**Kick-off: hand-powered juice press for the kitchen worktop**

Our household customers want fresh juice without a motor to clean or store. We need a manual press for halved citrus and soft fruit that also presses cooked potatoes. We plan 30,000 a year at a middle price. Cost matters, but a press that bends in the first month would cost us more.

Targets:

- One load is at least 350 ml of cut fruit. The juice collects in a vessel of at least 500 ml that can be carried to the table.
- A user pushing with 150 N puts at least 500 N on the fruit. One hand does the pushing; the other is free to steady the press. Nothing may bend permanently at that push.
- Pressing one load takes no more than 10 seconds.
- Ready to store, it fits a shelf space 360 mm deep, 200 mm wide and 250 mm high.
- It weighs about 1.5 kg, since many users lift it out of a cupboard each time.
- Opened for loading, it stays open by itself and leaves the way to the fruit clear. If someone forces it past fully open with 50 N at the hand while the frame is held, nothing bends.
- Whatever holds fruit or juice lifts out without tools for washing. Everything else that touches food can be rinsed at the sink.

It will meet acid juice, salt, hot water and detergent several times a day. Materials in contact with food must comply with EU Regulation 1935/2004, and plastics also with 10/2011. It stands on smooth, often wet worktops, which it must neither slide on nor mark.

Processes, materials and suppliers are open. Please show the force path from hand to fruit and back to the worktop, and say plainly where a target is not met.

**Design reasoning**

**1. Turn 150 N into 500 N in one movement**

The force must rise at least 3.3 times, over a stroke of about 60 mm. A screw of 4 mm pitch needs 15 turns down and 15 back, too slow for 10 seconds. A rack and pinion is fast, but adds teeth and a guide that trap pulp. I choose a lever hinged at the back, with the fruit between hinge and hand.

The plunger's pin sits 67 mm from the hinge and the middle of the grip 256 mm. The plate gets 150 × 256/67 = 573 N, less friction, and the hinge is pulled up with 423 N. A handle that used the whole 360 mm shelf would press harder, but would load the deck more and tip the press sooner.

**2. A wide, shallow cup**

The cup has a 96 mm bore and hangs 62 mm below the deck. An 80 mm bore would need about 70 mm of depth for 350 ml, yet a pin on a 67 mm arm, starting 3° above level, rises only 63 mm. The rest of the way out would have to come from tilting the plate inside the narrower bore. A longer arm would cost force, and a much shorter one is ruled out: the cup's rim must pass the hinge brackets when it is lifted out, and clears them by under 1 mm.

The plate is 94 mm across, which leaves 1 mm all round. It presses with 573 N / 6,940 mm² = 83 kPa.

**3. Bowl under cup, and a frame to hold them**

From the worktop up come feet and base (11 mm), bowl (80.5 mm), a 3 mm gap and the cup. The deck's top is therefore at 156.5 mm.

Two front posts and a rear wall carry the deck. From hand to worktop, the force runs through handle, anchor, lever, stem, plate, fruit, filter, cup, deck, posts, base and front feet. With the wall alone, the push would bend its foot with 150 N × 267 mm = 40 N·m, about 765 MPa in this section; S355 yields at 355. Four posts would double the screws and tube inserts. The posts leave 129 mm for the 124 mm bowl.

Taking moments about the wall, the posts carry 150 × 267/139 ≈ 290 N and the wall is pulled up with 140 N, less what the steadying hand adds. So the wall ends in a tab riveted to the base. Deck, wall and tab are one 1.5 mm blank, with no joint at the corner beside the hinge.

**4. Getting the hand's force into the lever**

The lever is a 32 × 32 mm channel of 1.2 mm steel, open below so the plunger can swing. At the plunger's pin it carries 150 × 189 = 28 N·m, about 50 MPa.

The handle is a 20 × 0.8 mm stainless tube. It rests in a U-shaped anchor inside the channel, 135 mm from the hinge, and its tail bears on the plunger's pin. At the anchor it sees 150 × 121 = 18 N·m, or 82 MPa.

The anchor takes 417 N, 48.5 mm ahead of its four rivets: 417 × 48.5 / (4 × 7.5) = 674 N on each from the tilting alone. Plain blind rivets can shift 0.1 mm, which grows to about 0.7 mm at the lever's front tab. The tube has only 0.5 mm there and would land on the tab. These rivets must swell to fill their holes.

**5. A plunger that gets out of the way**

The plunger hangs on its pin, so the cup's wall can guide the plate. Above the cup, heels on the stem rest on the lever's web after 46° of swing and bring the plate back in along the rear wall.

The lever opens 115° and then leans 28° past plumb, so its weight holds it. The plate would still hang less than 10 mm over the rim. Swung 27° the other way, the stem clicks onto two pips in the anchor, and the plate stays about 120 mm above the cup.

At full opening the end of the web lands on lugs on the brackets. A 50 N push gives 50 × 256/15.4 = 830 N there, or 173 MPa over two contacts of 1.2 × 2 mm.

**6. Filters that carry the pressure**

A flat 1 mm disc over the 76 mm opening would see 1.24 × 0.083 × 38² = 149 MPa, and about 270 MPa with only 3 of every 5.5 mm left between its holes. That is above the yield of 304. The filters are domed 6 mm instead. One has 127 holes of 2.5 mm for juice, the other 32 slots of 3 mm for potato. The plate is coned to clear the dome and lands on the filter's rim, over the cup's ledge.

**7. Materials where the juice runs**

Cup, filters, plate, stem, anchor and handle are 304. The bowl is PP and the pivot bushes are food-grade acetal. Base, deck, brackets and lever are S355, and the posts S235, all powder coated.

**Making, at 30,000 a year**

- Base and deck: pierced and blanked in a compound die, folded, powder coated.
- Lever, brackets, anchor, stem: progressive dies. This asks for flat blanks and one gauge per piece.
- Cup: deep drawn, floor pierced, rim curled.
- Plate and filters: blanked, formed, pierced.
- Posts and handle: sawn from stock tube; the handle is cross-drilled.
- Pins and tube inserts: cold headed.
- Bowl and grip: injection moulded.
- Bought: M5 screws, rivets, flanged bushes, tube plug, suction feet for the front and plain rubber feet for the rear.

**Assembly**

1. Spot weld plate to stem. Press inserts into posts, bushes into brackets and stem, and the plug into the handle.
2. Rivet the brackets to the deck.
3. Screw the posts to the base and the deck to the posts. Rivet the wall's tab and stick on the feet, the front ones with their tabs forward.
4. Put in cup and filter.
5. Rivet the anchor into the lever and slide in the handle. Hang the plunger, pass its pin through lever, legs and handle, and roll the pin over.
6. Set the lever over the brackets and roll over the hinge pin.
7. Push on the grip and slide in the bowl.

**Check against the brief**

- 350 ml load: met, about 385 ml filled to 10 mm below the rim. Fuller than that, the plate may land on the rim.
- Cooked potatoes: to be tested with the slotted filter.
- 500 ml vessel: met, about 690 ml to the brim.
- 500 N on the fruit: not yet shown; friction may take 73 of the 573 N, and has to be measured.
- No bending at 150 N: to be tested. The base reaches about 285 MPa, and I estimate that the deck starts to yield at 160 to 200 N on the grip. Nothing limits the user's force. The deck's stress has to be worked out before release, and its sheet thickened if it yields by 150 N.
- 10 seconds: to be tested; it is a single stroke.
- Shelf space: met, 320 × 175 × 217 mm with the spare filter in the bowl.
- 1.5 kg: missed. The set weighs about 1.8 kg, of which base and deck make up 0.9. I kept the gauges for strength. Would the buyer accept 1.8 kg?
- Stays open: met, the lever leans 28° past plumb.
- Way clear: about 120 mm over the cup with the plunger parked; whether the pips keep holding it is to be tested.
- 50 N past open: to be tested; the stop's faces see 173 MPa, and the bending of brackets and deck is still to be calculated.
- Lift out without tools: met for cup, filters and bowl. The plunger stays on its pin and is rinsed in its parked position.
- Food contact, corrosion, grip on wet worktops, marks left on them: to be tested.
- Price: not costed; the unit cost at 30,000 a year is needed.

Tipping backward, which I do not accept on plain feet:

- Open, about 1.5 N pushed on past the stop lifts the front of an unheld press if nothing holds it down. The front feet are therefore suction feet, pressed down before the lever is opened and released by hand, with tabs that reach 9 mm ahead of the base. A push of 10 N pulls each foot up with about 10 N, which takes 23 kPa of suction under its 24 mm hollow. The hollow is only 0.8 mm deep, as the base's steel edge stands 3 mm above the worktop. To be tested are the feet's hold on wet worktops and whether they keep that edge off the worktop at full push.

Trade-offs I accept, unless marked open:

- The middle of the grip lies about 79 mm ahead of the front feet, so above roughly 20 N the press tips unless its back is held, with about 55 N at full push. The brief leaves the other hand free for this. Open: does the buyer count 55 N as steadying?
- The swinging grip passes 494 mm above the worktop and ends about 145 mm behind the wall, so the press needs room there.
- The plate enters tilted and fills the bore only for about the last 45 mm.
- The pins have 0.16 mm of play in their bushes, but at the tight end of the tolerances an occasional hinge will be snug. Open: the plunger must swing by its own weight, so pins or bushes need sizes that always run free.

The model that follows can't be released until the suction feet have passed their tests, the other sums, tests and sizes left open above are settled, and the buyer has answered on the weight and the steadying force.

design.py (build123d, millimetres) builds the pieces and their assembly, and ends with product, the parts list, where each made piece names the folder of its shop programs. Its other words: bodies: what moves as one, the first standing still; joins: how the copies of a body hold; joints: a tree, each at 0 in the pose drawn; holds_by: the pair that keeps a setting, or hand, or load; stops: copies that meet at the end of a range; followers: pushed along until they touch; order: each copy with the way it comes from, and how far; show: about six seconds of the product at work; set: formed after fitting; beside: lies by the product; pushed: stays until it is moved on; yearly: how many are made in a year; spec: the ratings, loads, sizes and flows of such a product.

FILE: design.py
"""Benchtop lever juice press. The rear wall stands at y = 0 and the handle points to -y."""
from math import asin, atan2, cos, degrees, hypot, radians, sin, tan

from build123d import *


X, Y, Z = Vector(1, 0, 0), Vector(0, 1, 0), Vector(0, 0, 1)

# Sheet, tube and holes
BASE_T, DECK_T, LEVER_T, BRACKET_T, STEM_T = 1, 1.5, 1.2, 2, 1.5
BEND_R = 1.5  # inside radius of the bends, or one thickness if that is more
ANCHOR_T = 1
BASE_BEND, DECK_BEND, LEVER_BEND, STEM_BEND, ANCHOR_BEND = (BEND_R + t for t in (BASE_T, DECK_T, LEVER_T, STEM_T, ANCHOR_T))  # outside radii
SEAM, CORNER_R = 0.3, 1.5  # gap where two flanges meet; corners of flanges
TUBE_D, POST_WALL, HANDLE_WALL = 20, 0.6, 0.8  # walls
POST_BORE, HANDLE_BORE = TUBE_D - 2 * POST_WALL, TUBE_D - 2 * HANDLE_WALL
RIVET_D, BARE_RIVET_HOLE, RIVET_HOLE = 4, 4.2, 4.3  # ISO 15983 asks for 4.1 to 4.2; the coat closes 4.3 to that
FILLED_D = RIVET_HOLE - 0.12  # the anchor's rivets swell to the coated hole; without play it keeps the handle off the nose
SCREW_D, SCREW_L, SCREW_HOLE, THREAD_LEAD = 5, 8, 5.5, 0.6  # ISO 7380 M5
PIN_D, PIN_TAIL, PIN_PLAY = 5.9, 5, 0.3  # shoulder pins, undersize to run free in bushes that sit in punched holes; the coat takes 0.1 of their play in the lever
BUSH_D, BUSH_L, BUSH_FLANGE, BUSH_T, BUSH_BORE = 8, 2.5, 12, 1, 6.06  # flanged plastic bush, 6 E10 when pressed in

# Frame
WIDTH, BASE_L, BASE_H = 175, 195, 8
DECK_L, DECK_EDGE, POST_L = 152, 7.5, 144
POST_IN = DECK_BEND + TUBE_D / 2
POSTS = [(side * (WIDTH / 2 - POST_IN), POST_IN - DECK_L) for side in (1, -1)]
TAB_W, TAB_RIVET_Y = 17, -9
TAB_RIVETS = [(x, TAB_RIVET_Y) for x in (71, 0, -71)]
FRONT_FOOT_D, REAR_FOOT_D, FOOT_H = 30, 20, 10  # the front feet take the whole push
FOOT_HOLLOW, FOOT_LIP, FOOT_WAIST = 0.8, 1.6, (10, 3)  # the front feet are suction feet; waist: (radius, height)
FOOT_TAB_W, FOOT_TAB_T, FOOT_TAB_UP, FOOT_TAB_OUT, FOOT_TAB_H = 12, 1, 0.3, 9, 7  # the tab passes under the base's edge and turns up ahead of it
FRONT_FOOT_IN, REAR_FOOT_IN = (BASE_BEND + 1 + d / 2 for d in (FRONT_FOOT_D, REAR_FOOT_D))
FRONT_FEET = [(side * (WIDTH / 2 - FRONT_FOOT_IN), FRONT_FOOT_IN - BASE_L) for side in (1, -1)]
REAR_FEET = [(side * 55, -REAR_FOOT_IN) for side in (1, -1)]  # inside the outer rivets
BASE_Z = FOOT_H + BASE_T
WALL_H = POST_L + DECK_T
DECK_Z = BASE_Z + WALL_H
INSERT_D = POST_BORE + 0.08  # the knurl's crests are 0.4 larger than the bore
INSERT_L, INSERT_LEAD, INSERT_FLOOR, INSERT_SKIRT, BOSS_D = 7, 1, 2.5, 1.5, 2 * SCREW_D

# Hinge and lever; lengths along the lever run from the hinge
HINGE_Y, HINGE_UP, REST = -12, 29.5, 3  # REST: degrees above level with the plate on the filter
LEVER_L, LEVER_W, LEVER_H = 137, 32, 32
WEB_IN = LEVER_H / 2 - LEVER_T
EAR, EAR_ROOT, EAR_TOP = 8.5, 4, 7.5  # the ear's reach behind the hinge; its root and top below the web
EAR_R, CHIN_R, NOSE_R = 11, 14, 3
PIN_AT, ANCHOR_RIVET_AT, ANCHOR_RIVET_PITCH = 67, 86.5, 15
NOSE_HOLE, SIDE_PLAY = TUBE_D + 1, 0.5  # the nose clears the handle, which the anchor carries
FORK_W = LEVER_W - 2 * (LEVER_T + BUSH_T + SIDE_PLAY)  # over the brackets, and over the stem
BRACKET_W, BRACKET_R, SHOULDER = 22, 9, 62  # the shoulder's face lies on a ray from the hinge, so many degrees off plumb
LUG, LUG_FOOT, LUG_R = 15.2, 15, 1  # carries the shoulder out under the whole end of the lever's web, and 4 past the bracket's straight edge
BRACKET_TOE, BRACKET_RIVETS = 49, (23.5, 41)  # from the middle of the deck
BRACKET_ROOT = FORK_W / 2 + BRACKET_T  # where the foot leaves its bend
INNER_W = LEVER_W - 2 * LEVER_T - SEAM  # over the anchor, which slips into the channel
ANCHOR_AT, ANCHOR_L, ANCHOR_UP, ANCHOR_DOWN, ANCHOR_R = 135, 59.5, 13.5, 15.5, 2  # its face stands just behind the nose
HANDLE_PLAY, HANDLE_TAIL = 0.2, 17  # in the anchor and on the plunger's pin; the tube's reach past that pin
PLUG_HEAD, PLUG_L, PLUG_SKIN, PLUG_RIBS = 3, 11, 1.2, 4  # ribbed plug for 20 mm tube: it keeps juice out of the handle
GUIDE_W, GUIDE_R = 8, 0.4  # a tab, lanced from each side of the anchor between its rivets, centres the tube
GUIDE_AT, GUIDE_L = ANCHOR_AT - ANCHOR_RIVET_AT, (INNER_W - ANCHOR_T - TUBE_D) / 2  # it meets the tube 2 above its widest line, with 0.1 of play
PIN_HEAD_D, PIN_HEAD_H = 9.5, 1.6
PIN_ROLL_D, PIN_ROLL_H, PIN_BORE, PIN_BORE_L = 7.4, 1.2, 3.6, 2.5

# Grip
GRIP_TIP, GRIP_L, GRIP_D = 308, 104, 29.5
GRIP_VENT, GRIP_EDGE_R = 4.5, 1.5
GRIP_END, GRIP_BORE = 4, TUBE_D - 1  # stretched over the tube
GRIP_BAND = 5  # plain at both ends
PAD_R, PAD_H, PAD_DRAFT = 7.5, 0.9, 15  # hexagon pads
PAD_FIRST, PAD_STEP, PAD_RINGS, PADS_ROUND = 11.5, 11.6, 8, 6
HANDLE_AT = PIN_AT - HANDLE_TAIL
HANDLE_L = GRIP_TIP - GRIP_END - HANDLE_AT

# Cup, filters and plunger
CUP_Y = HINGE_Y - PIN_AT
CUP_D, CUP_DEPTH, CUP_CORNER, RIM_R = 97, 62, 6, 2.25
CUP_T, RIM_CURL = 0.5, 300  # gauge, and degrees of the curl
DECK_HOLE = CUP_D + 1
CUP_OPENING, FILTER_D, FILTER_T = 76, 94, 1  # the filter lies on the ledge round the opening
FILTER_KNEE, FILTER_KNEE_R, FILTER_LIP = 44, 4.5, 3.7  # its lip turns up at 45 degrees: it centres the filter, and shows which side is up
DOME_D, DOME_H, DOME_BLEND = 74, 6, 4  # the filters bear the pressure as domes
JUICE_HOLE, JUICE_PITCH, JUICE_RINGS = 2.5, 5.5, 6
SLOT_W, SLOT_RINGS = 3, ((9, 17, 8), (23, 32, 24))  # radial slots (from, to, number) leave the dome its arches and a hoop
PLATE_D, PLATE_H, PLATE_T, PLATE_R, PLATE_EDGE_R = 94, 8, 1.2, 2.5, 6.5  # the round edge leads it into the cup and clears the filter's lip
DRAIN_D, DRAIN_R, DRAIN_COUNT = 2, 39.5, 4  # juice that passes the plate runs back
PLATE_FLAT, PLATE_RISE = 36, 7  # a cone clears the dome, and its flat top carries the stem
STEM_W, RIB_W, RIB_H, RIB_TOP = 21, 3, 1.5, 26  # RIB_TOP: below the pin
STEM_FOOT, STEM_FLARE, RIB_FOOT, STEM_PILOT = 32, 20, 14, 4  # the legs widen to the foot
STEM_HEAD_R, HEEL, HEEL_ROOT, HEEL_R = 9, 15, 10, 3  # the heels carry the raised plate so that it enters along the cup's rear wall
PIP_AT, PIP_D, PIP_H, PIP_HOLE = (12.5, 11.5), 1.5, 1.1, 3.2  # detent, ahead of and below the plunger's pin: each leg springs 0.75 over a pip of the anchor
FILTER_Z = DECK_Z - CUP_DEPTH + CUP_T
PLATE_Z = FILTER_Z + FILTER_T
STEM_Z = PLATE_Z + PLATE_RISE + PLATE_T
HINGE_Z = DECK_Z + HINGE_UP
PIN_Y, PIN_Z = HINGE_Y - PIN_AT * cos(radians(REST)), HINGE_Z + PIN_AT * sin(radians(REST))
STEM_L = PIN_Z - STEM_Z
SPARE_FILTER_AT = (-40, 55)  # lies behind the wall

# Bowl; it stands loose, its lip toward the gap between the posts
BOWL_AT = (3.5, -74)
BOWL_R, BOWL_H, BOWL_WALL, BOWL_BEAD = 62, 80.5, 1.6, 0.6  # it passes the posts by 2.5 a side, and the cup by 3
BOWL_FOOT_R, BOWL_WAIST, BOWL_BELLY = 49, (46.5, 8.5), (57.5, 42)  # (radius, height)
LIP_REACH, LIP_ROOT, LIP_TIP, LIP_CORNER_R = 86.5, (50.5, 34), (32, 82.5), 18  # (half width, forward)
LIP_T, LIP_DOWN, LIP_DROOP, LIP_BLEND = 1.6, 3.5, 4, 1

# Stops, in degrees from the closed pose
OPEN = 180 - SHOULDER - REST  # the web's end lies flat on the brackets' shoulders
SWING_BACK, PARK = 46, 27  # the heels lie flat on the web; swung the other way, the plunger clicks onto the pips
BULB_D = 5.8  # a blind rivet's set end
RIVET_ARM = (ANCHOR_RIVET_AT - PIN_AT, ANCHOR_RIVET_PITCH / 2)
SWING_ON = degrees(atan2(*RIVET_ARM) - asin((STEM_W + BULB_D) / 2 / hypot(*RIVET_ARM))) + REST  # the legs meet the anchor's lower rivets


def both_sides(half):
    """A symmetric outline from its +x half."""
    return half + [(-x, *rest) for x, *rest in reversed(half)]


def on_stem(ahead, below, swing):
    """Where a point of the lever, ahead of and below the plunger's pin, lies on a stem leg at that swing."""
    at = Vector(-ahead, -below).rotate(Axis.Z, -swing - REST)
    return at.X, STEM_L + at.Y


def base_edge(length, short):
    """Flange of the base; it runs on past its bend to close the corner."""
    return both_sides([(length / 2 - BASE_BEND, BASE_BEND), (length / 2 - short, BASE_BEND + BEND_R), (length / 2 - short, BASE_H, CORNER_R)])


# Outlines of the flanges: (along the bend, height from the outer face, corner radius). Each starts and ends on its bend.
DECK_HALF, WEB_HALF, MITRE = WIDTH / 2 - DECK_BEND, LEVER_W / 2 - LEVER_BEND, DECK_EDGE + SEAM
BASE_END, BASE_SIDE = base_edge(WIDTH, SEAM), base_edge(BASE_L, BASE_T + SEAM)
DECK_FRONT = both_sides([(WIDTH / 2 - POST_IN, DECK_BEND), (WIDTH / 2 - POST_IN, DECK_EDGE, CORNER_R / 2)])
DECK_SIDE = [(DECK_L - POST_IN, DECK_BEND), (DECK_L - POST_IN, DECK_EDGE, CORNER_R / 2), (MITRE, DECK_EDGE), (DECK_BEND + SEAM, DECK_BEND)]
WALL = both_sides([(DECK_HALF, DECK_BEND), (DECK_HALF, WALL_H - DECK_BEND)])
WALL_SIDE = [(WALL_H - DECK_BEND, DECK_BEND), (WALL_H - DECK_BEND, DECK_EDGE, CORNER_R), (MITRE, DECK_EDGE), (DECK_BEND + SEAM, DECK_BEND)]
WALL_TAB = both_sides([(DECK_HALF, DECK_BEND), (DECK_HALF, TAB_W, CORNER_R)])
LEVER_NOSE = both_sides([(WEB_HALF, LEVER_BEND), (LEVER_W / 2 - LEVER_T, LEVER_BEND + BEND_R), (LEVER_W / 2 - LEVER_T, LEVER_H, NOSE_R)])
LEVER_SIDE = [(LEVER_L - LEVER_BEND, LEVER_BEND), (LEVER_L - LEVER_T - SEAM, LEVER_BEND + BEND_R), (LEVER_L - LEVER_T - SEAM, LEVER_H, NOSE_R),
              (-EAR, LEVER_H, CHIN_R), (-EAR, EAR_TOP, EAR_R), (0, EAR_ROOT, LEVER_T / 2), (0, LEVER_BEND)]
BRACKET_EAR = both_sides([(BRACKET_W / 2, 2 * BRACKET_T), (BRACKET_W / 2, HINGE_UP - LUG_FOOT, BRACKET_T),
                          *[(x, HINGE_UP - x / tan(radians(SHOULDER)), LUG_R) for x in (LUG, BRACKET_R)], (BRACKET_R, HINGE_UP + BRACKET_R, BRACKET_R - 0.5)])
ANCHOR_SIDE = [(ANCHOR_DOWN, ANCHOR_BEND), (ANCHOR_DOWN, ANCHOR_L, ANCHOR_R), (-ANCHOR_UP, ANCHOR_L, ANCHOR_R), (-ANCHOR_UP, ANCHOR_BEND)]
STEM_SHIN = [(STEM_FOOT / 2, STEM_BEND), (STEM_W / 2, STEM_FLARE, STEM_FLARE)]
HEEL_FACE = [on_stem(-behind, -WEB_IN, SWING_BACK) for behind in (HEEL, 1)]
STEM_LEG = [*STEM_SHIN, (STEM_W / 2, STEM_L - HEEL_ROOT, HEEL_R), *[(*at, HEEL_R) for at in HEEL_FACE], (-STEM_W / 2, HEEL_FACE[1][1], STEM_HEAD_R), *both_sides(STEM_SHIN)[2:]]

# Section of the tube insert: (radius, height)
INSERT_SECTION = [(INSERT_D / 2, 0), (INSERT_D / 2, INSERT_L - INSERT_LEAD), (INSERT_D / 2 - INSERT_LEAD / 2, INSERT_L), (INSERT_D / 2 - INSERT_SKIRT, INSERT_L),
                  (INSERT_D / 2 - INSERT_SKIRT, INSERT_FLOOR), (BOSS_D / 2, INSERT_FLOOR), (BOSS_D / 2, INSERT_L)]

# Holes: (x, y, diameter)
BASE_HOLES = [(*at, SCREW_HOLE) for at in POSTS] + [(*at, RIVET_HOLE) for at in TAB_RIVETS]
DECK_RIVETS = [(side * x, HINGE_Y) for side in (1, -1) for x in BRACKET_RIVETS]
DECK_HOLES = [(0, CUP_Y, DECK_HOLE)] + [(*at, SCREW_HOLE) for at in POSTS] + [(*at, RIVET_HOLE) for at in DECK_RIVETS]
TAB_HOLES = [(x, -y, RIVET_HOLE) for x, y in TAB_RIVETS]
ANCHOR_RIVETS = (ANCHOR_RIVET_PITCH / 2, -ANCHOR_RIVET_PITCH / 2)
LEVER_HOLES = {side: [(at, LEVER_H / 2, d + PIN_PLAY) for at in (0, PIN_AT)] + [(ANCHOR_RIVET_AT, LEVER_H / 2 + v, RIVET_HOLE) for v in ANCHOR_RIVETS]
               for side, d in ((1, PIN_TAIL), (-1, PIN_D))}
NOSE_HOLES = [(0, LEVER_H / 2, NOSE_HOLE)]
EAR_HOLES, STEM_HOLES = [(0, HINGE_UP, BUSH_D)], [(0, STEM_L, BUSH_D), (*on_stem(*PIP_AT, -PARK), PIP_HOLE)]
ANCHOR_HOLES = [(v, ANCHOR_AT - ANCHOR_RIVET_AT, BARE_RIVET_HOLE) for v in ANCHOR_RIVETS]
ANCHOR_PIP = (PIP_AT[1], ANCHOR_AT - PIN_AT - PIP_AT[0])
DRAINS = [(at.position.X, at.position.Y, DRAIN_D) for at in PolarLocations(DRAIN_R, DRAIN_COUNT)]
JUICE_HOLES = [(0, 0, JUICE_HOLE)] + [(at.position.X, at.position.Y, JUICE_HOLE) for ring in range(1, JUICE_RINGS + 1) for at in PolarLocations(ring * JUICE_PITCH, 6 * ring)]
SLOTS = [[tuple(Vector(r, 0).rotate(Axis.Z, (n + 0.5) * 360 / count))[:2] for r in ends] for *ends, count in SLOT_RINGS for n in range(count)]  # (from, to)


def outline(corners, holes=()):
    """A face from corners (x, y) or (x, y, radius), with round holes."""
    with BuildSketch() as face:
        Polygon(*[corner[:2] for corner in corners], align=None)
        for x, y, *radius in corners:
            if radius:
                fillet(face.vertices().sort_by_distance((x, y, 0))[0], radius[0])
        for x, y, d in holes:
            with Locations((x, y)):
                Circle(d / 2, mode=Mode.SUBTRACT)
    return face.sketch


def flange(corner, along, rise, inward, t, corners, holes=()):
    """A right-angle bend and the flange beyond it. The two outer faces, run on, would meet at corner."""
    face = Plane(corner, x_dir=along, z_dir=Vector(along).cross(Vector(rise)))
    start, end, radius = corners[0][0], corners[-1][0], max(BEND_R, t) + t
    with BuildPart() as folded:
        with BuildSketch(face):
            add(outline(corners, holes))
        extrude(amount=t, dir=inward)
        root = Face(Wire.make_polygon([face.from_local_coords((at, radius)) + Vector(inward) * depth for at, depth in ((start, 0), (end, 0), (end, t), (start, t))]))
        way = Vector(inward).cross(Vector(rise))
        revolve(root, Axis(Vector(corner) + (Vector(rise) + Vector(inward)) * radius, way), 90)
    return folded.part


def make_base():
    """Origin: top face, middle of the rear edge."""
    with BuildPart() as base:
        with BuildSketch():
            add(outline(both_sides([(WIDTH / 2 - BASE_BEND, BASE_BEND - BASE_L), (WIDTH / 2 - BASE_BEND, -BASE_BEND)]), BASE_HOLES))
        extrude(amount=-BASE_T)
        add(flange((0, 0, 0), X, -Z, -Y, BASE_T, BASE_END))
        add(flange((0, -BASE_L, 0), X, -Z, Y, BASE_T, BASE_END))
        for side in (1, -1):
            add(flange((side * WIDTH / 2, -BASE_L / 2, 0), Y, -Z, -side * X, BASE_T, BASE_SIDE))
    return base.part


def make_deck():
    """Deck, rear wall and its tab, from one blank. Origin: top face, middle of the rear edge."""
    with BuildPart() as deck:
        with BuildSketch():
            add(outline(both_sides([(DECK_HALF, DECK_BEND - DECK_L, TUBE_D / 2), (DECK_HALF, -DECK_BEND)]), DECK_HOLES))
        extrude(amount=-DECK_T)
        add(flange((0, -DECK_L, 0), X, -Z, Y, DECK_T, DECK_FRONT))
        add(flange((0, 0, 0), X, -Z, -Y, DECK_T, WALL))
        add(flange((0, 0, -WALL_H), X, -Y, Z, DECK_T, WALL_TAB, TAB_HOLES))
        for side in (1, -1):
            add(flange((side * WIDTH / 2, 0, 0), -Y, -Z, -side * X, DECK_T, DECK_SIDE))
            add(flange((side * WIDTH / 2, 0, 0), -Z, -Y, -side * X, DECK_T, WALL_SIDE))
    return deck.part


def make_ring(outside, bore, length):
    with BuildPart() as ring:
        with BuildSketch():
            Circle(outside / 2)
            Circle(bore / 2, mode=Mode.SUBTRACT)
        extrude(amount=length)
    return ring.part


def make_post():
    return make_ring(TUBE_D, POST_BORE, POST_L)


def make_handle():
    """Origin: its inner end. The plunger's pin runs through it, so it can neither turn nor pull out."""
    with BuildPart() as handle:
        add(make_ring(TUBE_D, HANDLE_BORE, HANDLE_L))
        with BuildSketch(Plane.YZ), Locations((0, HANDLE_TAIL)):
            Circle((PIN_D + HANDLE_PLAY) / 2)
        extrude(amount=TUBE_D, both=True, mode=Mode.SUBTRACT)
    return handle.part


def make_tube_plug():
    """As fitted, with its ribs folded over to the bore. Origin: under its head."""
    sleeve = HANDLE_BORE - 2 * PLUG_SKIN
    with BuildPart() as plug:
        Cylinder(TUBE_D / 2, PLUG_HEAD, align=(Align.CENTER, Align.CENTER, Align.MAX))
        fillet(plug.edges().sort_by(Axis.Z)[0], PLUG_SKIN)
        add(make_ring(sleeve, sleeve - 2 * PLUG_SKIN, PLUG_L))
        with Locations(*[(0, 0, n * PLUG_L / (PLUG_RIBS + 1)) for n in range(1, PLUG_RIBS + 1)]):
            add(make_ring(HANDLE_BORE, sleeve, PLUG_SKIN))
    return plug.part


def make_tube_insert():
    """Knurled skirt round a boss that is tapped M5. Its countersunk face z = 0 lies flush with the post's end."""
    with BuildPart() as insert:
        with BuildSketch(Plane.XZ):
            add(outline([(SCREW_D / 2, THREAD_LEAD), (SCREW_D / 2 + THREAD_LEAD, 0), *INSERT_SECTION, (SCREW_D / 2, INSERT_L)]))
        revolve(axis=Axis.Z)
    return insert.part


def make_hinge_bracket():
    """The same piece left and right. Origin: on the deck, under the middle of the hinge."""
    half = BRACKET_W / 2
    with BuildPart() as bracket:
        with BuildSketch():
            add(outline([(BRACKET_ROOT, -half), (BRACKET_TOE, -half, CORNER_R), (BRACKET_TOE, half, CORNER_R), (BRACKET_ROOT, half)],
                        [(x, 0, RIVET_HOLE) for x in BRACKET_RIVETS]))
        extrude(amount=BRACKET_T)
        add(flange((FORK_W / 2 - BRACKET_T, 0, 0), Y, Z, X, BRACKET_T, BRACKET_EAR, EAR_HOLES))
    return bracket.part


def make_lever():
    """Origin: on the hinge axis."""
    with BuildPart() as lever:
        with BuildSketch(Plane.XY.offset(LEVER_H / 2)):
            add(outline(both_sides([(WEB_HALF, LEVER_BEND - LEVER_L), (WEB_HALF, 0)])))
        extrude(amount=-LEVER_T)
        add(flange((0, -LEVER_L, LEVER_H / 2), X, -Z, Y, LEVER_T, LEVER_NOSE, NOSE_HOLES))
        for side in (1, -1):
            add(flange((side * LEVER_W / 2, 0, LEVER_H / 2), -Y, -Z, -side * X, LEVER_T, LEVER_SIDE, LEVER_HOLES[side]))
    return lever.part

def make_handle_anchor():
    """Long U inside the lever: it takes the handle's push behind the nose and leads it to the rivets. Origin: its front face, on the handle's axis; +x is down."""
    with BuildPart() as anchor:
        with BuildSketch():
            with Locations(((ANCHOR_DOWN - ANCHOR_UP) / 2, 0)):
                Rectangle(ANCHOR_DOWN + ANCHOR_UP, INNER_W - 2 * ANCHOR_BEND)
            Circle((TUBE_D + HANDLE_PLAY) / 2, mode=Mode.SUBTRACT)
        extrude(amount=ANCHOR_T)
        for side in (1, -1):
            add(flange((0, side * INNER_W / 2, 0), X, Z, -side * Y, ANCHOR_T, ANCHOR_SIDE, ANCHOR_HOLES))
            outer, inner, tip, half = side * INNER_W / 2, side * (INNER_W / 2 - ANCHOR_T), side * TUBE_D / 2, ANCHOR_T / 2
            for y, mode in ((inner, Mode.ADD), (outer, Mode.SUBTRACT)):  # the pip stands inward, and is hollow behind
                with Locations(Plane((ANCHOR_PIP[0], y, ANCHOR_PIP[1]), z_dir=-side * Y)):
                    Cone(PIP_D / 2 + PIP_H, PIP_D / 2, PIP_H, align=(Align.CENTER, Align.CENTER, Align.MIN), mode=mode)
            window = [(-ANCHOR_T, outer), (GUIDE_L, outer), (GUIDE_L, inner), (-ANCHOR_T, inner)]
            tab = [window[0], (half, outer, GUIDE_R + ANCHOR_T), (half, tip), (-half, tip), (-half, inner, GUIDE_R), window[-1]]
            for section, mode in ((window, Mode.SUBTRACT), (tab, Mode.ADD)):
                with BuildSketch(Plane((-GUIDE_L / 2, 0, GUIDE_AT))):
                    add(outline(section))
                extrude(amount=GUIDE_W / 2, both=True, mode=mode)
    return anchor.part

def make_rib(sunk):
    """Outside (sunk = 0) or inside (sunk = STEM_T) of a stem leg's rib, on the leg at +y."""
    length = STEM_L - RIB_TOP - RIB_FOOT
    with BuildPart() as rib:
        with BuildSketch(Plane.XZ.offset(STEM_T - sunk - FORK_W / 2)):
            with Locations((0, RIB_FOOT + length / 2)):
                SlotOverall(length + 2 * RIB_H, RIB_W + 2 * RIB_H, rotation=90)
        extrude(amount=RIB_H, taper=45)
    return rib.part


def make_stem():
    """U strap with a rib in each leg; the heels point to +x. Origin: its underside."""
    with BuildPart() as stem:
        with BuildSketch():
            Rectangle(STEM_FOOT, FORK_W - 2 * STEM_BEND)
            Circle(STEM_PILOT / 2, mode=Mode.SUBTRACT)
        extrude(amount=STEM_T)
        for side in (1, -1):
            add(flange((0, side * FORK_W / 2, 0), X, Z, -side * Y, STEM_T, STEM_LEG, STEM_HOLES))
        with PolarLocations(0, 2):
            add(make_rib(0))
            add(make_rib(STEM_T), mode=Mode.SUBTRACT)
    return stem.part


def plate_face(inset, top):
    """The plate's underside (inset = 0) or its upper face (inset = PLATE_T), from the axis out and up to top."""
    r, run = PLATE_D / 2 - inset, inset * tan(atan2(PLATE_RISE, (CUP_OPENING - PLATE_FLAT) / 2) / 2)
    return [(0, PLATE_RISE + inset), (PLATE_FLAT / 2 + run, PLATE_RISE + inset, PLATE_R + inset), (CUP_OPENING / 2 + run, inset, PLATE_R + PLATE_T - inset),
            (r, inset, PLATE_EDGE_R - inset), (r, top)]


def make_press_plate():
    """Its flat ring lands on the filter's rim, over the cup's ledge."""
    with BuildPart() as plate:
        with BuildSketch(Plane.XZ):
            add(outline(plate_face(0, PLATE_H) + plate_face(PLATE_T, PLATE_H)[::-1]))
        revolve(axis=Axis.Z)
        with BuildSketch(), Locations(*[hole[:2] for hole in DRAINS]):
            Circle(DRAIN_D / 2)
        extrude(amount=PLATE_H, mode=Mode.SUBTRACT)
    return plate.part


def make_cup():
    """Origin: where the curled rim lies on the deck."""
    r, floor = CUP_D / 2, -CUP_DEPTH
    with BuildPart() as cup:
        with BuildSketch(Plane.XZ):
            add(outline([(CUP_OPENING / 2, floor), (r, floor, CUP_CORNER), (r, RIM_R), (r - CUP_T, RIM_R), (r - CUP_T, floor + CUP_T, CUP_CORNER - CUP_T), (CUP_OPENING / 2, floor + CUP_T)]))
            with BuildLine():
                CenterArc((r - CUP_T + RIM_R, RIM_R), RIM_R - CUP_T / 2, 180, -RIM_CURL)
            trace(line_width=CUP_T)
        revolve(axis=Axis.Z)
    return cup.part


def make_dome(up, brim, size=2 * FILTER_D / 3):
    """All that lies above the filter's underside (up = 0) or its upper face (up = FILTER_T); the lip levels off at the height brim."""
    radius, knee = (DOME_D ** 2 / 4 + DOME_H ** 2) / 2 / DOME_H, FILTER_KNEE - up * tan(radians(45 / 2))
    with BuildPart() as dome:
        with BuildSketch(Plane.XZ) as section:
            with BuildLine():
                RadiusArc((0, DOME_H + up), (DOME_D / 2, up), radius)
                Polyline((DOME_D / 2, up), (knee, up), (knee + brim - up, brim), (size, brim), (size, size), (0, size), (0, DOME_H + up))
            make_face()
            for corner, blend in (((DOME_D / 2, up), DOME_BLEND), ((knee, up), FILTER_KNEE_R - up)):
                fillet(section.vertices().sort_by_distance(corner)[0], blend)
        revolve(axis=Axis.Z)
    return dome.part


def make_filter(openings):
    """Domed dish with an upturned lip. Origin: its seat."""
    with BuildPart() as disc:
        with BuildSketch():
            Circle(FILTER_D / 2)
            add(openings, mode=Mode.SUBTRACT)
        extrude(amount=2 * DOME_H)
        add(make_dome(0, FILTER_LIP), mode=Mode.INTERSECT)
        add(make_dome(FILTER_T, FILTER_LIP), mode=Mode.SUBTRACT)
    return disc.part


def make_juice_filter():
    with BuildSketch() as holes, Locations(*[hole[:2] for hole in JUICE_HOLES]):
        Circle(JUICE_HOLE / 2)
    return make_filter(holes.sketch)


def make_potato_filter():
    with BuildSketch() as slots:
        for start, end in SLOTS:
            SlotCenterPoint((Vector(start) + Vector(end)) / 2, end, SLOT_W)
    return make_filter(slots.sketch)


def make_pivot_pin():
    """Shoulder pin as set: its hollow tail is rolled over one side of the lever, against the shoulder, so the channel keeps its width. Origin: under its head."""
    r, tail, bore, shoulder, top = PIN_D / 2, PIN_TAIL / 2, PIN_BORE / 2, LEVER_W - LEVER_T, LEVER_W + PIN_ROLL_H
    with BuildPart() as pin:
        with BuildSketch(Plane.XZ):
            add(outline([(0, -PIN_HEAD_H), (PIN_HEAD_D / 2, -PIN_HEAD_H, 1), (PIN_HEAD_D / 2, 0), (r, 0), (r, shoulder), (tail, shoulder), (tail, LEVER_W), (PIN_ROLL_D / 2, LEVER_W),
                         (PIN_ROLL_D / 2, top, 0.9), (bore, top, 0.9), (bore, LEVER_W - PIN_BORE_L), (0, LEVER_W - PIN_BORE_L)]))
        revolve(axis=Axis.Z)
    return pin.part


def make_grip():
    """Origin: the closed end; the bore opens to +z."""
    r = GRIP_D / 2
    with BuildPart() as grip:
        with BuildSketch(Plane.XZ):
            add(outline([(0, 0), (r + PAD_H, 0), (r + PAD_H, GRIP_BAND - PAD_H), (r - PAD_H, GRIP_BAND + PAD_H), (r - PAD_H, GRIP_L - GRIP_BAND - PAD_H),
                         (r + PAD_H, GRIP_L - GRIP_BAND + PAD_H), (r + PAD_H, GRIP_L), (0, GRIP_L)]))
        revolve(axis=Axis.Z)
        with BuildPart(mode=Mode.PRIVATE) as pad:
            with BuildSketch(Plane.YZ.offset(r - 3 * PAD_H)):
                RegularPolygon(PAD_R, 6, rotation=90)
            extrude(amount=4 * PAD_H, taper=PAD_DRAFT)
        for ring in range(PAD_RINGS):
            with Locations((0, 0, PAD_FIRST + ring * PAD_STEP)), PolarLocations(0, PADS_ROUND, start_angle=(ring + 1) * 180 / PADS_ROUND):
                add(pad.part)
        with BuildSketch(Plane.XZ):
            add(outline([(GRIP_VENT / 2, 0), (r, 0, GRIP_EDGE_R), (r, GRIP_L, GRIP_EDGE_R), (GRIP_BORE / 2, GRIP_L), (GRIP_BORE / 2, GRIP_END), (GRIP_VENT / 2, GRIP_END)]))
        revolve(axis=Axis.Z, mode=Mode.INTERSECT)
    return grip.part


def lip_line(up=0):
    """Three points of the lip's middle line, from the wall outward, raised by up."""
    z = BOWL_H - LIP_DOWN + up
    return [(BOWL_R, z), ((BOWL_R + LIP_REACH) / 2, z - 0.7 * LIP_DROOP), (LIP_REACH + LIP_T, z - LIP_DROOP)]


def make_bowl():
    """Origin: under the middle of the foot; the lip points to -y."""
    (waist_r, waist_z), (belly_r, belly_z), wall = BOWL_WAIST, BOWL_BELLY, BOWL_WALL
    shoulder, inner_rim = (BOWL_R - BOWL_BEAD, BOWL_H - LIP_DOWN - 2 * BOWL_BEAD), (BOWL_R - BOWL_BEAD / 2 - wall, BOWL_H)
    with BuildPart() as bowl:
        with BuildSketch(Plane.XZ) as section:
            with BuildLine():
                Polyline((waist_r - wall, waist_z), (0, waist_z), (0, waist_z - wall), (waist_r - wall, waist_z - wall), (BOWL_FOOT_R - wall, 0), (BOWL_FOOT_R, 0), (BOWL_FOOT_R, wall), BOWL_WAIST)
                ThreePointArc(BOWL_WAIST, BOWL_BELLY, shoulder)
                Polyline(shoulder, lip_line()[0], (BOWL_R - BOWL_BEAD / 4, BOWL_H), inner_rim)
                ThreePointArc(inner_rim, (belly_r - wall, belly_z), (waist_r - wall, waist_z))
            make_face()
            fillet(section.vertices().group_by(Axis.Y)[-1], 0.7)
            for corner, radius in (((waist_r - wall, waist_z), 2 * wall), (BOWL_WAIST, wall), ((waist_r - wall, waist_z - wall), wall / 2), (shoulder, wall)):
                fillet(section.vertices().sort_by_distance(corner)[0], radius)
        revolve(axis=Axis.Z)
        with BuildPart() as lip:
            upper, lower = lip_line(LIP_T / 2), lip_line(-LIP_T / 2)
            upper[0], lower[0] = (BOWL_R - wall / 8, upper[0][1]), (shoulder[0] - wall / 8, lower[0][1])
            with BuildSketch(Plane.XZ) as section:
                with BuildLine():
                    ThreePointArc(*upper)
                    ThreePointArc(*lower)
                    Line(upper[-1], lower[-1])
                    above, below, inside = upper[0][1] + wall, lower[0][1] - wall, BOWL_R - wall
                    Polyline(upper[0], (upper[0][0], above), (inside, above), (inside, below), (lower[0][0], below), lower[0])
                make_face()
                for root in (upper[0], lower[0]):
                    fillet(section.vertices().sort_by_distance(root)[0], LIP_BLEND)
            revolve(axis=Axis.Z)
            with BuildSketch() as plan:
                (root_x, root_y), (tip_x, tip_y) = LIP_ROOT, LIP_TIP
                with BuildLine():
                    Polyline((-tip_x, -tip_y), (-root_x, -root_y), (root_x, -root_y), (tip_x, -tip_y))
                    ThreePointArc((tip_x, -tip_y), (0, -LIP_REACH), (-tip_x, -tip_y))
                make_face()
                fillet(plan.vertices().group_by(Axis.Y)[0], LIP_CORNER_R)
            extrude(amount=BOWL_H, dir=Z, mode=Mode.INTERSECT)
    return bowl.part


def make_blind_rivet(length, grip, shank=RIVET_D):
    """4 mm dome-head blind rivet as set, with the stub of its mandrel; a hole-filling one swells to shank within the grip. Origin: under its head."""
    r, bore = RIVET_D / 2, 1.2
    with BuildPart() as rivet:
        with BuildSketch(Plane.XZ):
            with BuildLine():
                ThreePointArc((bore, 1.7), (2.8, 1.35), (4.2, 0.6))
                Polyline((4.2, 0.6), (4.2, 0), (shank / 2, 0), (shank / 2, -grip), (2.7, -grip), (BULB_D / 2, -grip - 1.5), (r, 0.5 - length), (1.4, -1 - length), (0, -1 - length), (0, -1), (bore, -1), (bore, 1.7))
            make_face()
        revolve(axis=Axis.Z)
    return rivet.part


def make_wall_rivet():
    """4 mm semi-tubular rivet as set. Origin: under its oval head."""
    r, bore, grip = RIVET_D / 2, 1.4, DECK_T + BASE_T
    with BuildPart() as rivet:
        with BuildSketch(Plane.XZ):
            with BuildLine():
                RadiusArc((0, 1.2), (3.5, 0.3), 7.3)
                Polyline((3.5, 0.3), (3.5, 0), (r, 0), (r, -grip), (3, -grip), (3, -grip - 0.8), (bore, -grip - 0.8), (bore, -1.8), (0, -1.8), (0, 1.2))
            make_face()
        revolve(axis=Axis.Z)
    return rivet.part


def make_bush():
    """Origin: under its flange."""
    with BuildPart() as bush:
        add(make_ring(BUSH_FLANGE, BUSH_BORE, BUSH_T))
        with Locations((0, 0, BUSH_T - BUSH_L)):
            add(make_ring(BUSH_D, BUSH_BORE, BUSH_L))
    return bush.part


def make_post_screw():
    """ISO 7380 M5 with its 3 mm socket."""
    with BuildPart() as screw:
        with BuildSketch(Plane.XZ):
            with BuildLine():
                Polyline((1.9, 2.75), (0, 2.75), (0, -SCREW_L), (SCREW_D / 2, -SCREW_L), (SCREW_D / 2, 0), (4.75, 0), (4.75, 0.4))
                ThreePointArc((4.75, 0.4), (3.5, 1.85), (1.9, 2.75))
            make_face()
        revolve(axis=Axis.Z)
        with BuildSketch(Plane.XY.offset(2.75)):
            RegularPolygon(1.5, 6, major_radius=False)
        extrude(amount=-2, mode=Mode.SUBTRACT)
    return screw.part


def make_foot(d):
    with BuildPart() as foot:
        Cone(0.42 * d, d / 2, FOOT_H, align=(Align.CENTER, Align.CENTER, Align.MAX))
    return foot.part


def make_suction_foot():
    """Front foot, hollow below; its tab points to -y and peels the lip off the worktop. Origin: middle of its top."""
    lip, floor, tip = 0.42 * FRONT_FOOT_D, -FOOT_H, -FRONT_FOOT_IN - FOOT_TAB_OUT
    (waist_r, waist_z), low, high = FOOT_WAIST, floor + FOOT_TAB_UP, floor + FOOT_TAB_UP + FOOT_TAB_T
    with BuildPart() as foot:
        with BuildSketch(Plane.XZ):
            add(outline([(0, floor + FOOT_HOLLOW), (lip - 0.6, floor), (lip, floor), (lip, floor + FOOT_LIP), (waist_r, floor + waist_z), (FRONT_FOOT_D / 2, 0), (0, 0)]))
        revolve(axis=Axis.Z)
        with BuildSketch(Plane.YZ):
            add(outline([(tip, low), (-waist_r, low), (-waist_r, high), (tip + FOOT_TAB_T, high), (tip + FOOT_TAB_T, floor + FOOT_TAB_H), (tip, floor + FOOT_TAB_H)]))
        extrude(amount=FOOT_TAB_W / 2, both=True)
    return foot.part


def copies(piece, *numbers):
    return [f"{piece}-{n}" for n in numbers]


FORWARD = [0, -cos(radians(REST)), sin(radians(REST))]  # along the lever
DOWNWARD = [0, -sin(radians(REST)), -cos(radians(REST))]  # out of the channel
BETWEEN_POSTS = list(Vector(-BOWL_AT[0], POSTS[0][1] - BOWL_AT[1]).normalized())  # the bowl's way in
COATED = {"material": "structural steel S355", "finish": "#262628 paint"}  # as S355MC, its cold-forming strip, which bends at one thickness
BRIGHT = {"material": "stainless steel 304", "finish": "polished stainless steel"}
BLACK = {"material": "stainless steel 304", "finish": "blackened steel"}
product = {
    "name": "Benchtop lever juice press",
    "yearly": 30000,
    "pieces": {
        "Base": {"folder": "base", **COATED},
        "Deck": {"folder": "deck", **COATED},
        "Post": {"folder": "post", **COATED, "material": "mild steel S235"},
        "Tube insert": {"folder": "tube_insert", "material": "cold-heading steel C10C", "finish": "zinc steel",
                        "threads": [{"male": False, "d": SCREW_D, "pitch": 0.8, "from": [0, 0, THREAD_LEAD], "to": [0, 0, INSERT_L]}]},
        "Hinge bracket": {"folder": "hinge_bracket", **COATED},
        "Lever": {"folder": "lever", **COATED},
        "Handle anchor": {"folder": "handle_anchor", **BRIGHT},
        "Handle": {"folder": "handle", **BRIGHT},
        "Grip": {"folder": "grip", "material": "rubber EPDM", "finish": "black rubber"},
        "Pivot pin": {"folder": "pivot_pin", **BLACK, "set": True},
        "Stem": {"folder": "stem", **BRIGHT},
        "Press plate": {"folder": "press_plate", **BRIGHT},
        "Cup": {"folder": "cup", **BRIGHT},
        "Juice filter": {"folder": "juice_filter", **BRIGHT},
        "Potato filter": {"folder": "potato_filter", **BRIGHT},
        "Bowl": {"folder": "bowl", "material": "PP", "finish": "#6e6865 translucent plastic"},
        "Post screw": {"bought": f"ISO7380 M5x{SCREW_L}", **BLACK},  # with a locking patch
        "Bush": {"bought": "flanged plain bush 6 x 8 x 2.5, flange 12, plastic, food grade", "material": "acetal (POM)", "finish": "black plastic", "grams": 0.2},
        "Tube plug": {"bought": "tube end plug for tube dia. 20 x 0.8-2, food grade", "material": "polyethylene", "finish": "black plastic", "grams": 1.5},
        "Front foot": {"bought": f"suction foot dia. {FRONT_FOOT_D} x {FOOT_H}, solid core, release tab, self-adhesive", "material": "rubber EPDM", "finish": "black rubber", "grams": 6},
        "Rear foot": {"bought": f"FOOT {REAR_FOOT_D}x{FOOT_H}"},
        "Bracket rivet": {"bought": "blind rivet 4 x 8, dome, stainless, grip 2.5 to 4.5", **BRIGHT, "grams": 1.3, "set": True},
        "Anchor rivet": {"bought": "hole-filling blind rivet dia. 4, dome, black stainless, grip 1 to 3", **BLACK, "grams": 1.1, "set": True},
        "Wall rivet": {"bought": "semi-tubular rivet 4 x 5, oval head, black stainless, grips 2.6", **BLACK, "grams": 0.6, "set": True},
    },
    "bodies": {
        "frame": ["Base-1"],
        "lever": ["Lever-1", "Handle anchor-1", "Handle-1", "Tube plug-1", "Grip-1", *copies("Anchor rivet", 1, 2, 3, 4), *copies("Pivot pin", 1, 2)],
        "plunger": ["Stem-1", "Press plate-1", *copies("Bush", 3, 4)],
    },
    "joins": [
        *[[insert, post, "press"] for insert, post in zip(copies("Tube insert", 1, 2, 3, 4), copies("Post", 1, 1, 2, 2))],
        *[[foot, "Base-1", "glue"] for foot in copies("Front foot", 1, 2) + copies("Rear foot", 1, 2)],  # self-adhesive
        *[[pin, "Lever-1", "stake"] for pin in copies("Pivot pin", 1, 2)],
        *[[bush, eye, "press"] for bush, eye in zip(copies("Bush", 1, 2, 3, 4), copies("Hinge bracket", 1, 2) + copies("Stem", 1, 1))],
        ["Tube plug-1", "Handle-1", "press"],
        ["Grip-1", "Handle-1", "press"],  # stretched on over grip glue
        ["Stem-1", "Press plate-1", "weld"],  # two spot welds
        ["Cup-1", "Deck-1", "rests"],
        ["Juice filter-1", "Cup-1", "rests"],
        ["Bowl-1", "Base-1", "rests"],
    ],
    "joints": [
        {"name": "lift", "type": "hinge", "on": "frame", "moves": "lever", "at": [0, HINGE_Y, HINGE_Z], "axis": [-1, 0, 0], "range": [0, OPEN], "holds_by": "hand"},
        # The plunger hangs free on its pin. With the lever open it is lifted to -PARK, where the pips hold it clear of cup and fruit
        {"name": "swing", "type": "hinge", "on": "lever", "moves": "plunger", "at": [0, PIN_Y, PIN_Z], "axis": [1, 0, 0], "range": [-SWING_ON, SWING_BACK], "holds_by": ["Stem-1", "Handle anchor-1"]},
    ],
    # In the cup, the wall guides the plate; above it, the plunger's weight lays the heels against the web
    "followers": [{"joint": "swing", "between": ["Press plate-1", "Cup-1"], "pushed": True}],
    "stops": [
        {"joint": "lift", "at": 0, "between": ["Press plate-1", "Juice filter-1"]},
        {"joint": "lift", "at": OPEN, "between": ["Lever-1", "Hinge bracket-1"]},
        {"joint": "swing", "at": -SWING_ON, "between": ["Stem-1", "Anchor rivet-2"]},
        {"joint": "swing", "at": SWING_BACK, "between": ["Stem-1", "Lever-1"]},
    ],
    "beside": ["Potato filter-1"],

    "order": [
        {"put": ["Base-1"]},
        {"group": "deck", "steps": [
            {"put": ["Deck-1"]},
            {"put": copies("Hinge bracket", 1, 2), "from": [0, 0, 1], "travel": 10},
            {"put": ["Bush-1"], "from": [1, 0, 0], "travel": 5},
            {"put": ["Bush-2"], "from": [-1, 0, 0], "travel": 5},
            {"put": copies("Bracket rivet", 1, 2, 3, 4), "from": [0, 0, 1], "travel": 15}]},
        *[step for n in (1, 2) for step in (
            {"group": f"post {n}", "steps": [
                {"put": [f"Post-{n}"]},
                {"put": [f"Tube insert-{2 * n - 1}"], "from": [0, 0, -1], "travel": 12},
                {"put": [f"Tube insert-{2 * n}"], "from": [0, 0, 1], "travel": 12}]},
            {"put": [f"@post {n}"], "from": [0, 0, 1], "travel": 10})],
        {"put": copies("Post screw", 1, 3), "from": [0, 0, -1], "travel": 20},
        {"put": ["@deck"], "from": [0, 0, 1], "travel": 150},
        {"put": copies("Post screw", 2, 4), "from": [0, 0, 1], "travel": 15},
        {"put": copies("Wall rivet", 1, 2, 3), "from": [0, 0, 1], "travel": 15},  # their heads lie on a horn; the press rolls them from under the base
        {"put": copies("Front foot", 1, 2) + copies("Rear foot", 1, 2), "from": [0, 0, -1], "travel": 15},
        {"put": ["Cup-1"], "from": [0, 0, 1], "travel": 105},
        {"put": ["Juice filter-1"], "from": [0, 0, 1], "travel": 105},
        {"group": "plunger", "steps": [
            {"put": ["Press plate-1"]},
            {"put": ["Stem-1"], "from": [0, 0, 1], "travel": 10},
            {"put": ["Bush-3"], "from": [1, 0, 0], "travel": 5},
            {"put": ["Bush-4"], "from": [-1, 0, 0], "travel": 5}]},
        {"group": "handle", "steps": [
            {"put": ["Handle-1"]},
            {"put": ["Tube plug-1"], "from": [-v for v in FORWARD], "travel": 15}]},
        {"group": "lever", "steps": [
            {"put": ["Lever-1"]},
            {"put": ["Handle anchor-1"], "from": DOWNWARD, "travel": 35},  # riveted on a mandrel through the nose
            {"put": copies("Anchor rivet", 1, 2), "from": [1, 0, 0], "travel": 15},
            {"put": copies("Anchor rivet", 3, 4), "from": [-1, 0, 0], "travel": 15},
            {"put": ["@handle"], "from": FORWARD, "travel": 95},
            {"put": ["@plunger"], "from": [0, 0, -1], "travel": 30},
            {"put": ["Pivot pin-2"], "from": [-1, 0, 0], "travel": 40}]},
        {"put": ["@lever"], "from": [0, 0, 1], "travel": 110},
        {"put": ["Pivot pin-1"], "from": [-1, 0, 0], "travel": 40},
        {"put": ["Grip-1"], "from": FORWARD, "travel": GRIP_L},
        {"put": ["Bowl-1"], "from": BETWEEN_POSTS, "travel": BASE_L},
        {"put": ["Potato filter-1"], "from": [0, 0, 1], "travel": 10},
    ],
    "show": [
        {"move": {"lift": OPEN}, "seconds": 1.5},
        {"move": {"swing": -PARK}, "seconds": 0.8},  # the plunger is parked, to load the cup or lift it out
        {"move": {"swing": SWING_BACK}, "seconds": 0.8},  # and let down onto its heels
        {"move": {"lift": 40}, "seconds": 1.2},  # the plate enters rear edge first, and levels out until it fills the bore
        {"move": {"lift": 1}, "seconds": 1.8},  # the pressing stroke, which ends on a millimetre of pulp
    ],
    "spec": {
        "grams": 1490,
        "loads": [{"joint": "lift", "newtons": 150}],  # downward on the grip, while the other hand holds the deck's rear down
        "flows": [{"of": "juice", "in": [0, CUP_Y, PLATE_Z + (DOME_H + PLATE_RISE) / 2], "out": [0, CUP_Y, FILTER_Z - CUP_T], "bore": JUICE_HOLE}],
    },
}

if __name__ == "__main__":
    base, deck = Pos(0, 0, BASE_Z), Pos(0, 0, DECK_Z)
    lever = Pos(0, HINGE_Y, HINGE_Z) * Rot(-REST, 0, 0)
    flip, forward, rearward, right = Rot(180, 0, 0), Rot(90, 0, 0), Rot(-90, 0, 0), Rot(0, 90, 0)  # where a piece's z points
    post, insert, screw, bracket, pin = make_post(), make_tube_insert(), make_post_screw(), make_hinge_bracket(), make_pivot_pin()
    front_foot, rear_foot, bush, wall_rivet = make_suction_foot(), make_foot(REAR_FOOT_D), make_bush(), make_wall_rivet()
    bracket_rivet, anchor_rivet = make_blind_rivet(8, BRACKET_T + DECK_T), make_blind_rivet(6, LEVER_T + SEAM / 2 + ANCHOR_T, FILLED_D)
    assembly = Compound(children=[
        base * make_base(),  # Base-1
        deck * make_deck(),  # Deck-1
        *[base * Pos(*at) * post for at in POSTS],  # Post
        *[base * Pos(*at) * end * insert for at in POSTS for end in (Pos(), Pos(0, 0, POST_L) * flip)],  # Tube insert
        *[base * Pos(*at) * end * screw for at in POSTS for end in (Pos(0, 0, -BASE_T) * flip, Pos(0, 0, WALL_H))],  # Post screw
        *[base * Pos(*at, DECK_T) * wall_rivet for at in TAB_RIVETS],  # Wall rivet
        *[base * Pos(*at, -BASE_T) * front_foot for at in FRONT_FEET],  # Front foot
        *[base * Pos(*at, -BASE_T) * rear_foot for at in REAR_FEET],  # Rear foot
        *[deck * Pos(0, HINGE_Y) * Rot(0, 0, turn) * bracket for turn in (0, 180)],  # Hinge bracket
        *[deck * Pos(*at, BRACKET_T) * bracket_rivet for at in DECK_RIVETS],  # Bracket rivet
        lever * make_lever(),  # Lever-1
        lever * Pos(0, -ANCHOR_AT) * rearward * Rot(0, 0, 90) * make_handle_anchor(),  # Handle anchor-1
        *[lever * Pos(side * LEVER_W / 2, -ANCHOR_RIVET_AT, v) * Rot(0, side * 90, 0) * anchor_rivet for side in (1, -1) for v in ANCHOR_RIVETS],  # Anchor rivet
        lever * Pos(0, -HANDLE_AT) * forward * make_handle(),  # Handle-1
        lever * Pos(0, -HANDLE_AT) * forward * make_tube_plug(),  # Tube plug-1
        lever * Pos(0, -GRIP_TIP) * rearward * make_grip(),  # Grip-1
        *[lever * Pos(-LEVER_W / 2, -at) * right * pin for at in (0, PIN_AT)],  # Pivot pin
        *[lever * Pos(side * FORK_W / 2, -at) * Rot(0, side * 90, 0) * bush for at in (0, PIN_AT) for side in (1, -1)],  # Bush
        Pos(0, PIN_Y, STEM_Z) * Rot(0, 0, 90) * make_stem(),  # Stem-1
        Pos(0, PIN_Y, PLATE_Z) * make_press_plate(),  # Press plate-1
        deck * Pos(0, CUP_Y) * make_cup(),  # Cup-1
        Pos(0, CUP_Y, FILTER_Z) * make_juice_filter(),  # Juice filter-1
        Pos(*SPARE_FILTER_AT) * make_potato_filter(),  # Potato filter-1
        base * Pos(*BOWL_AT) * make_bowl(),  # Bowl-1
    ])
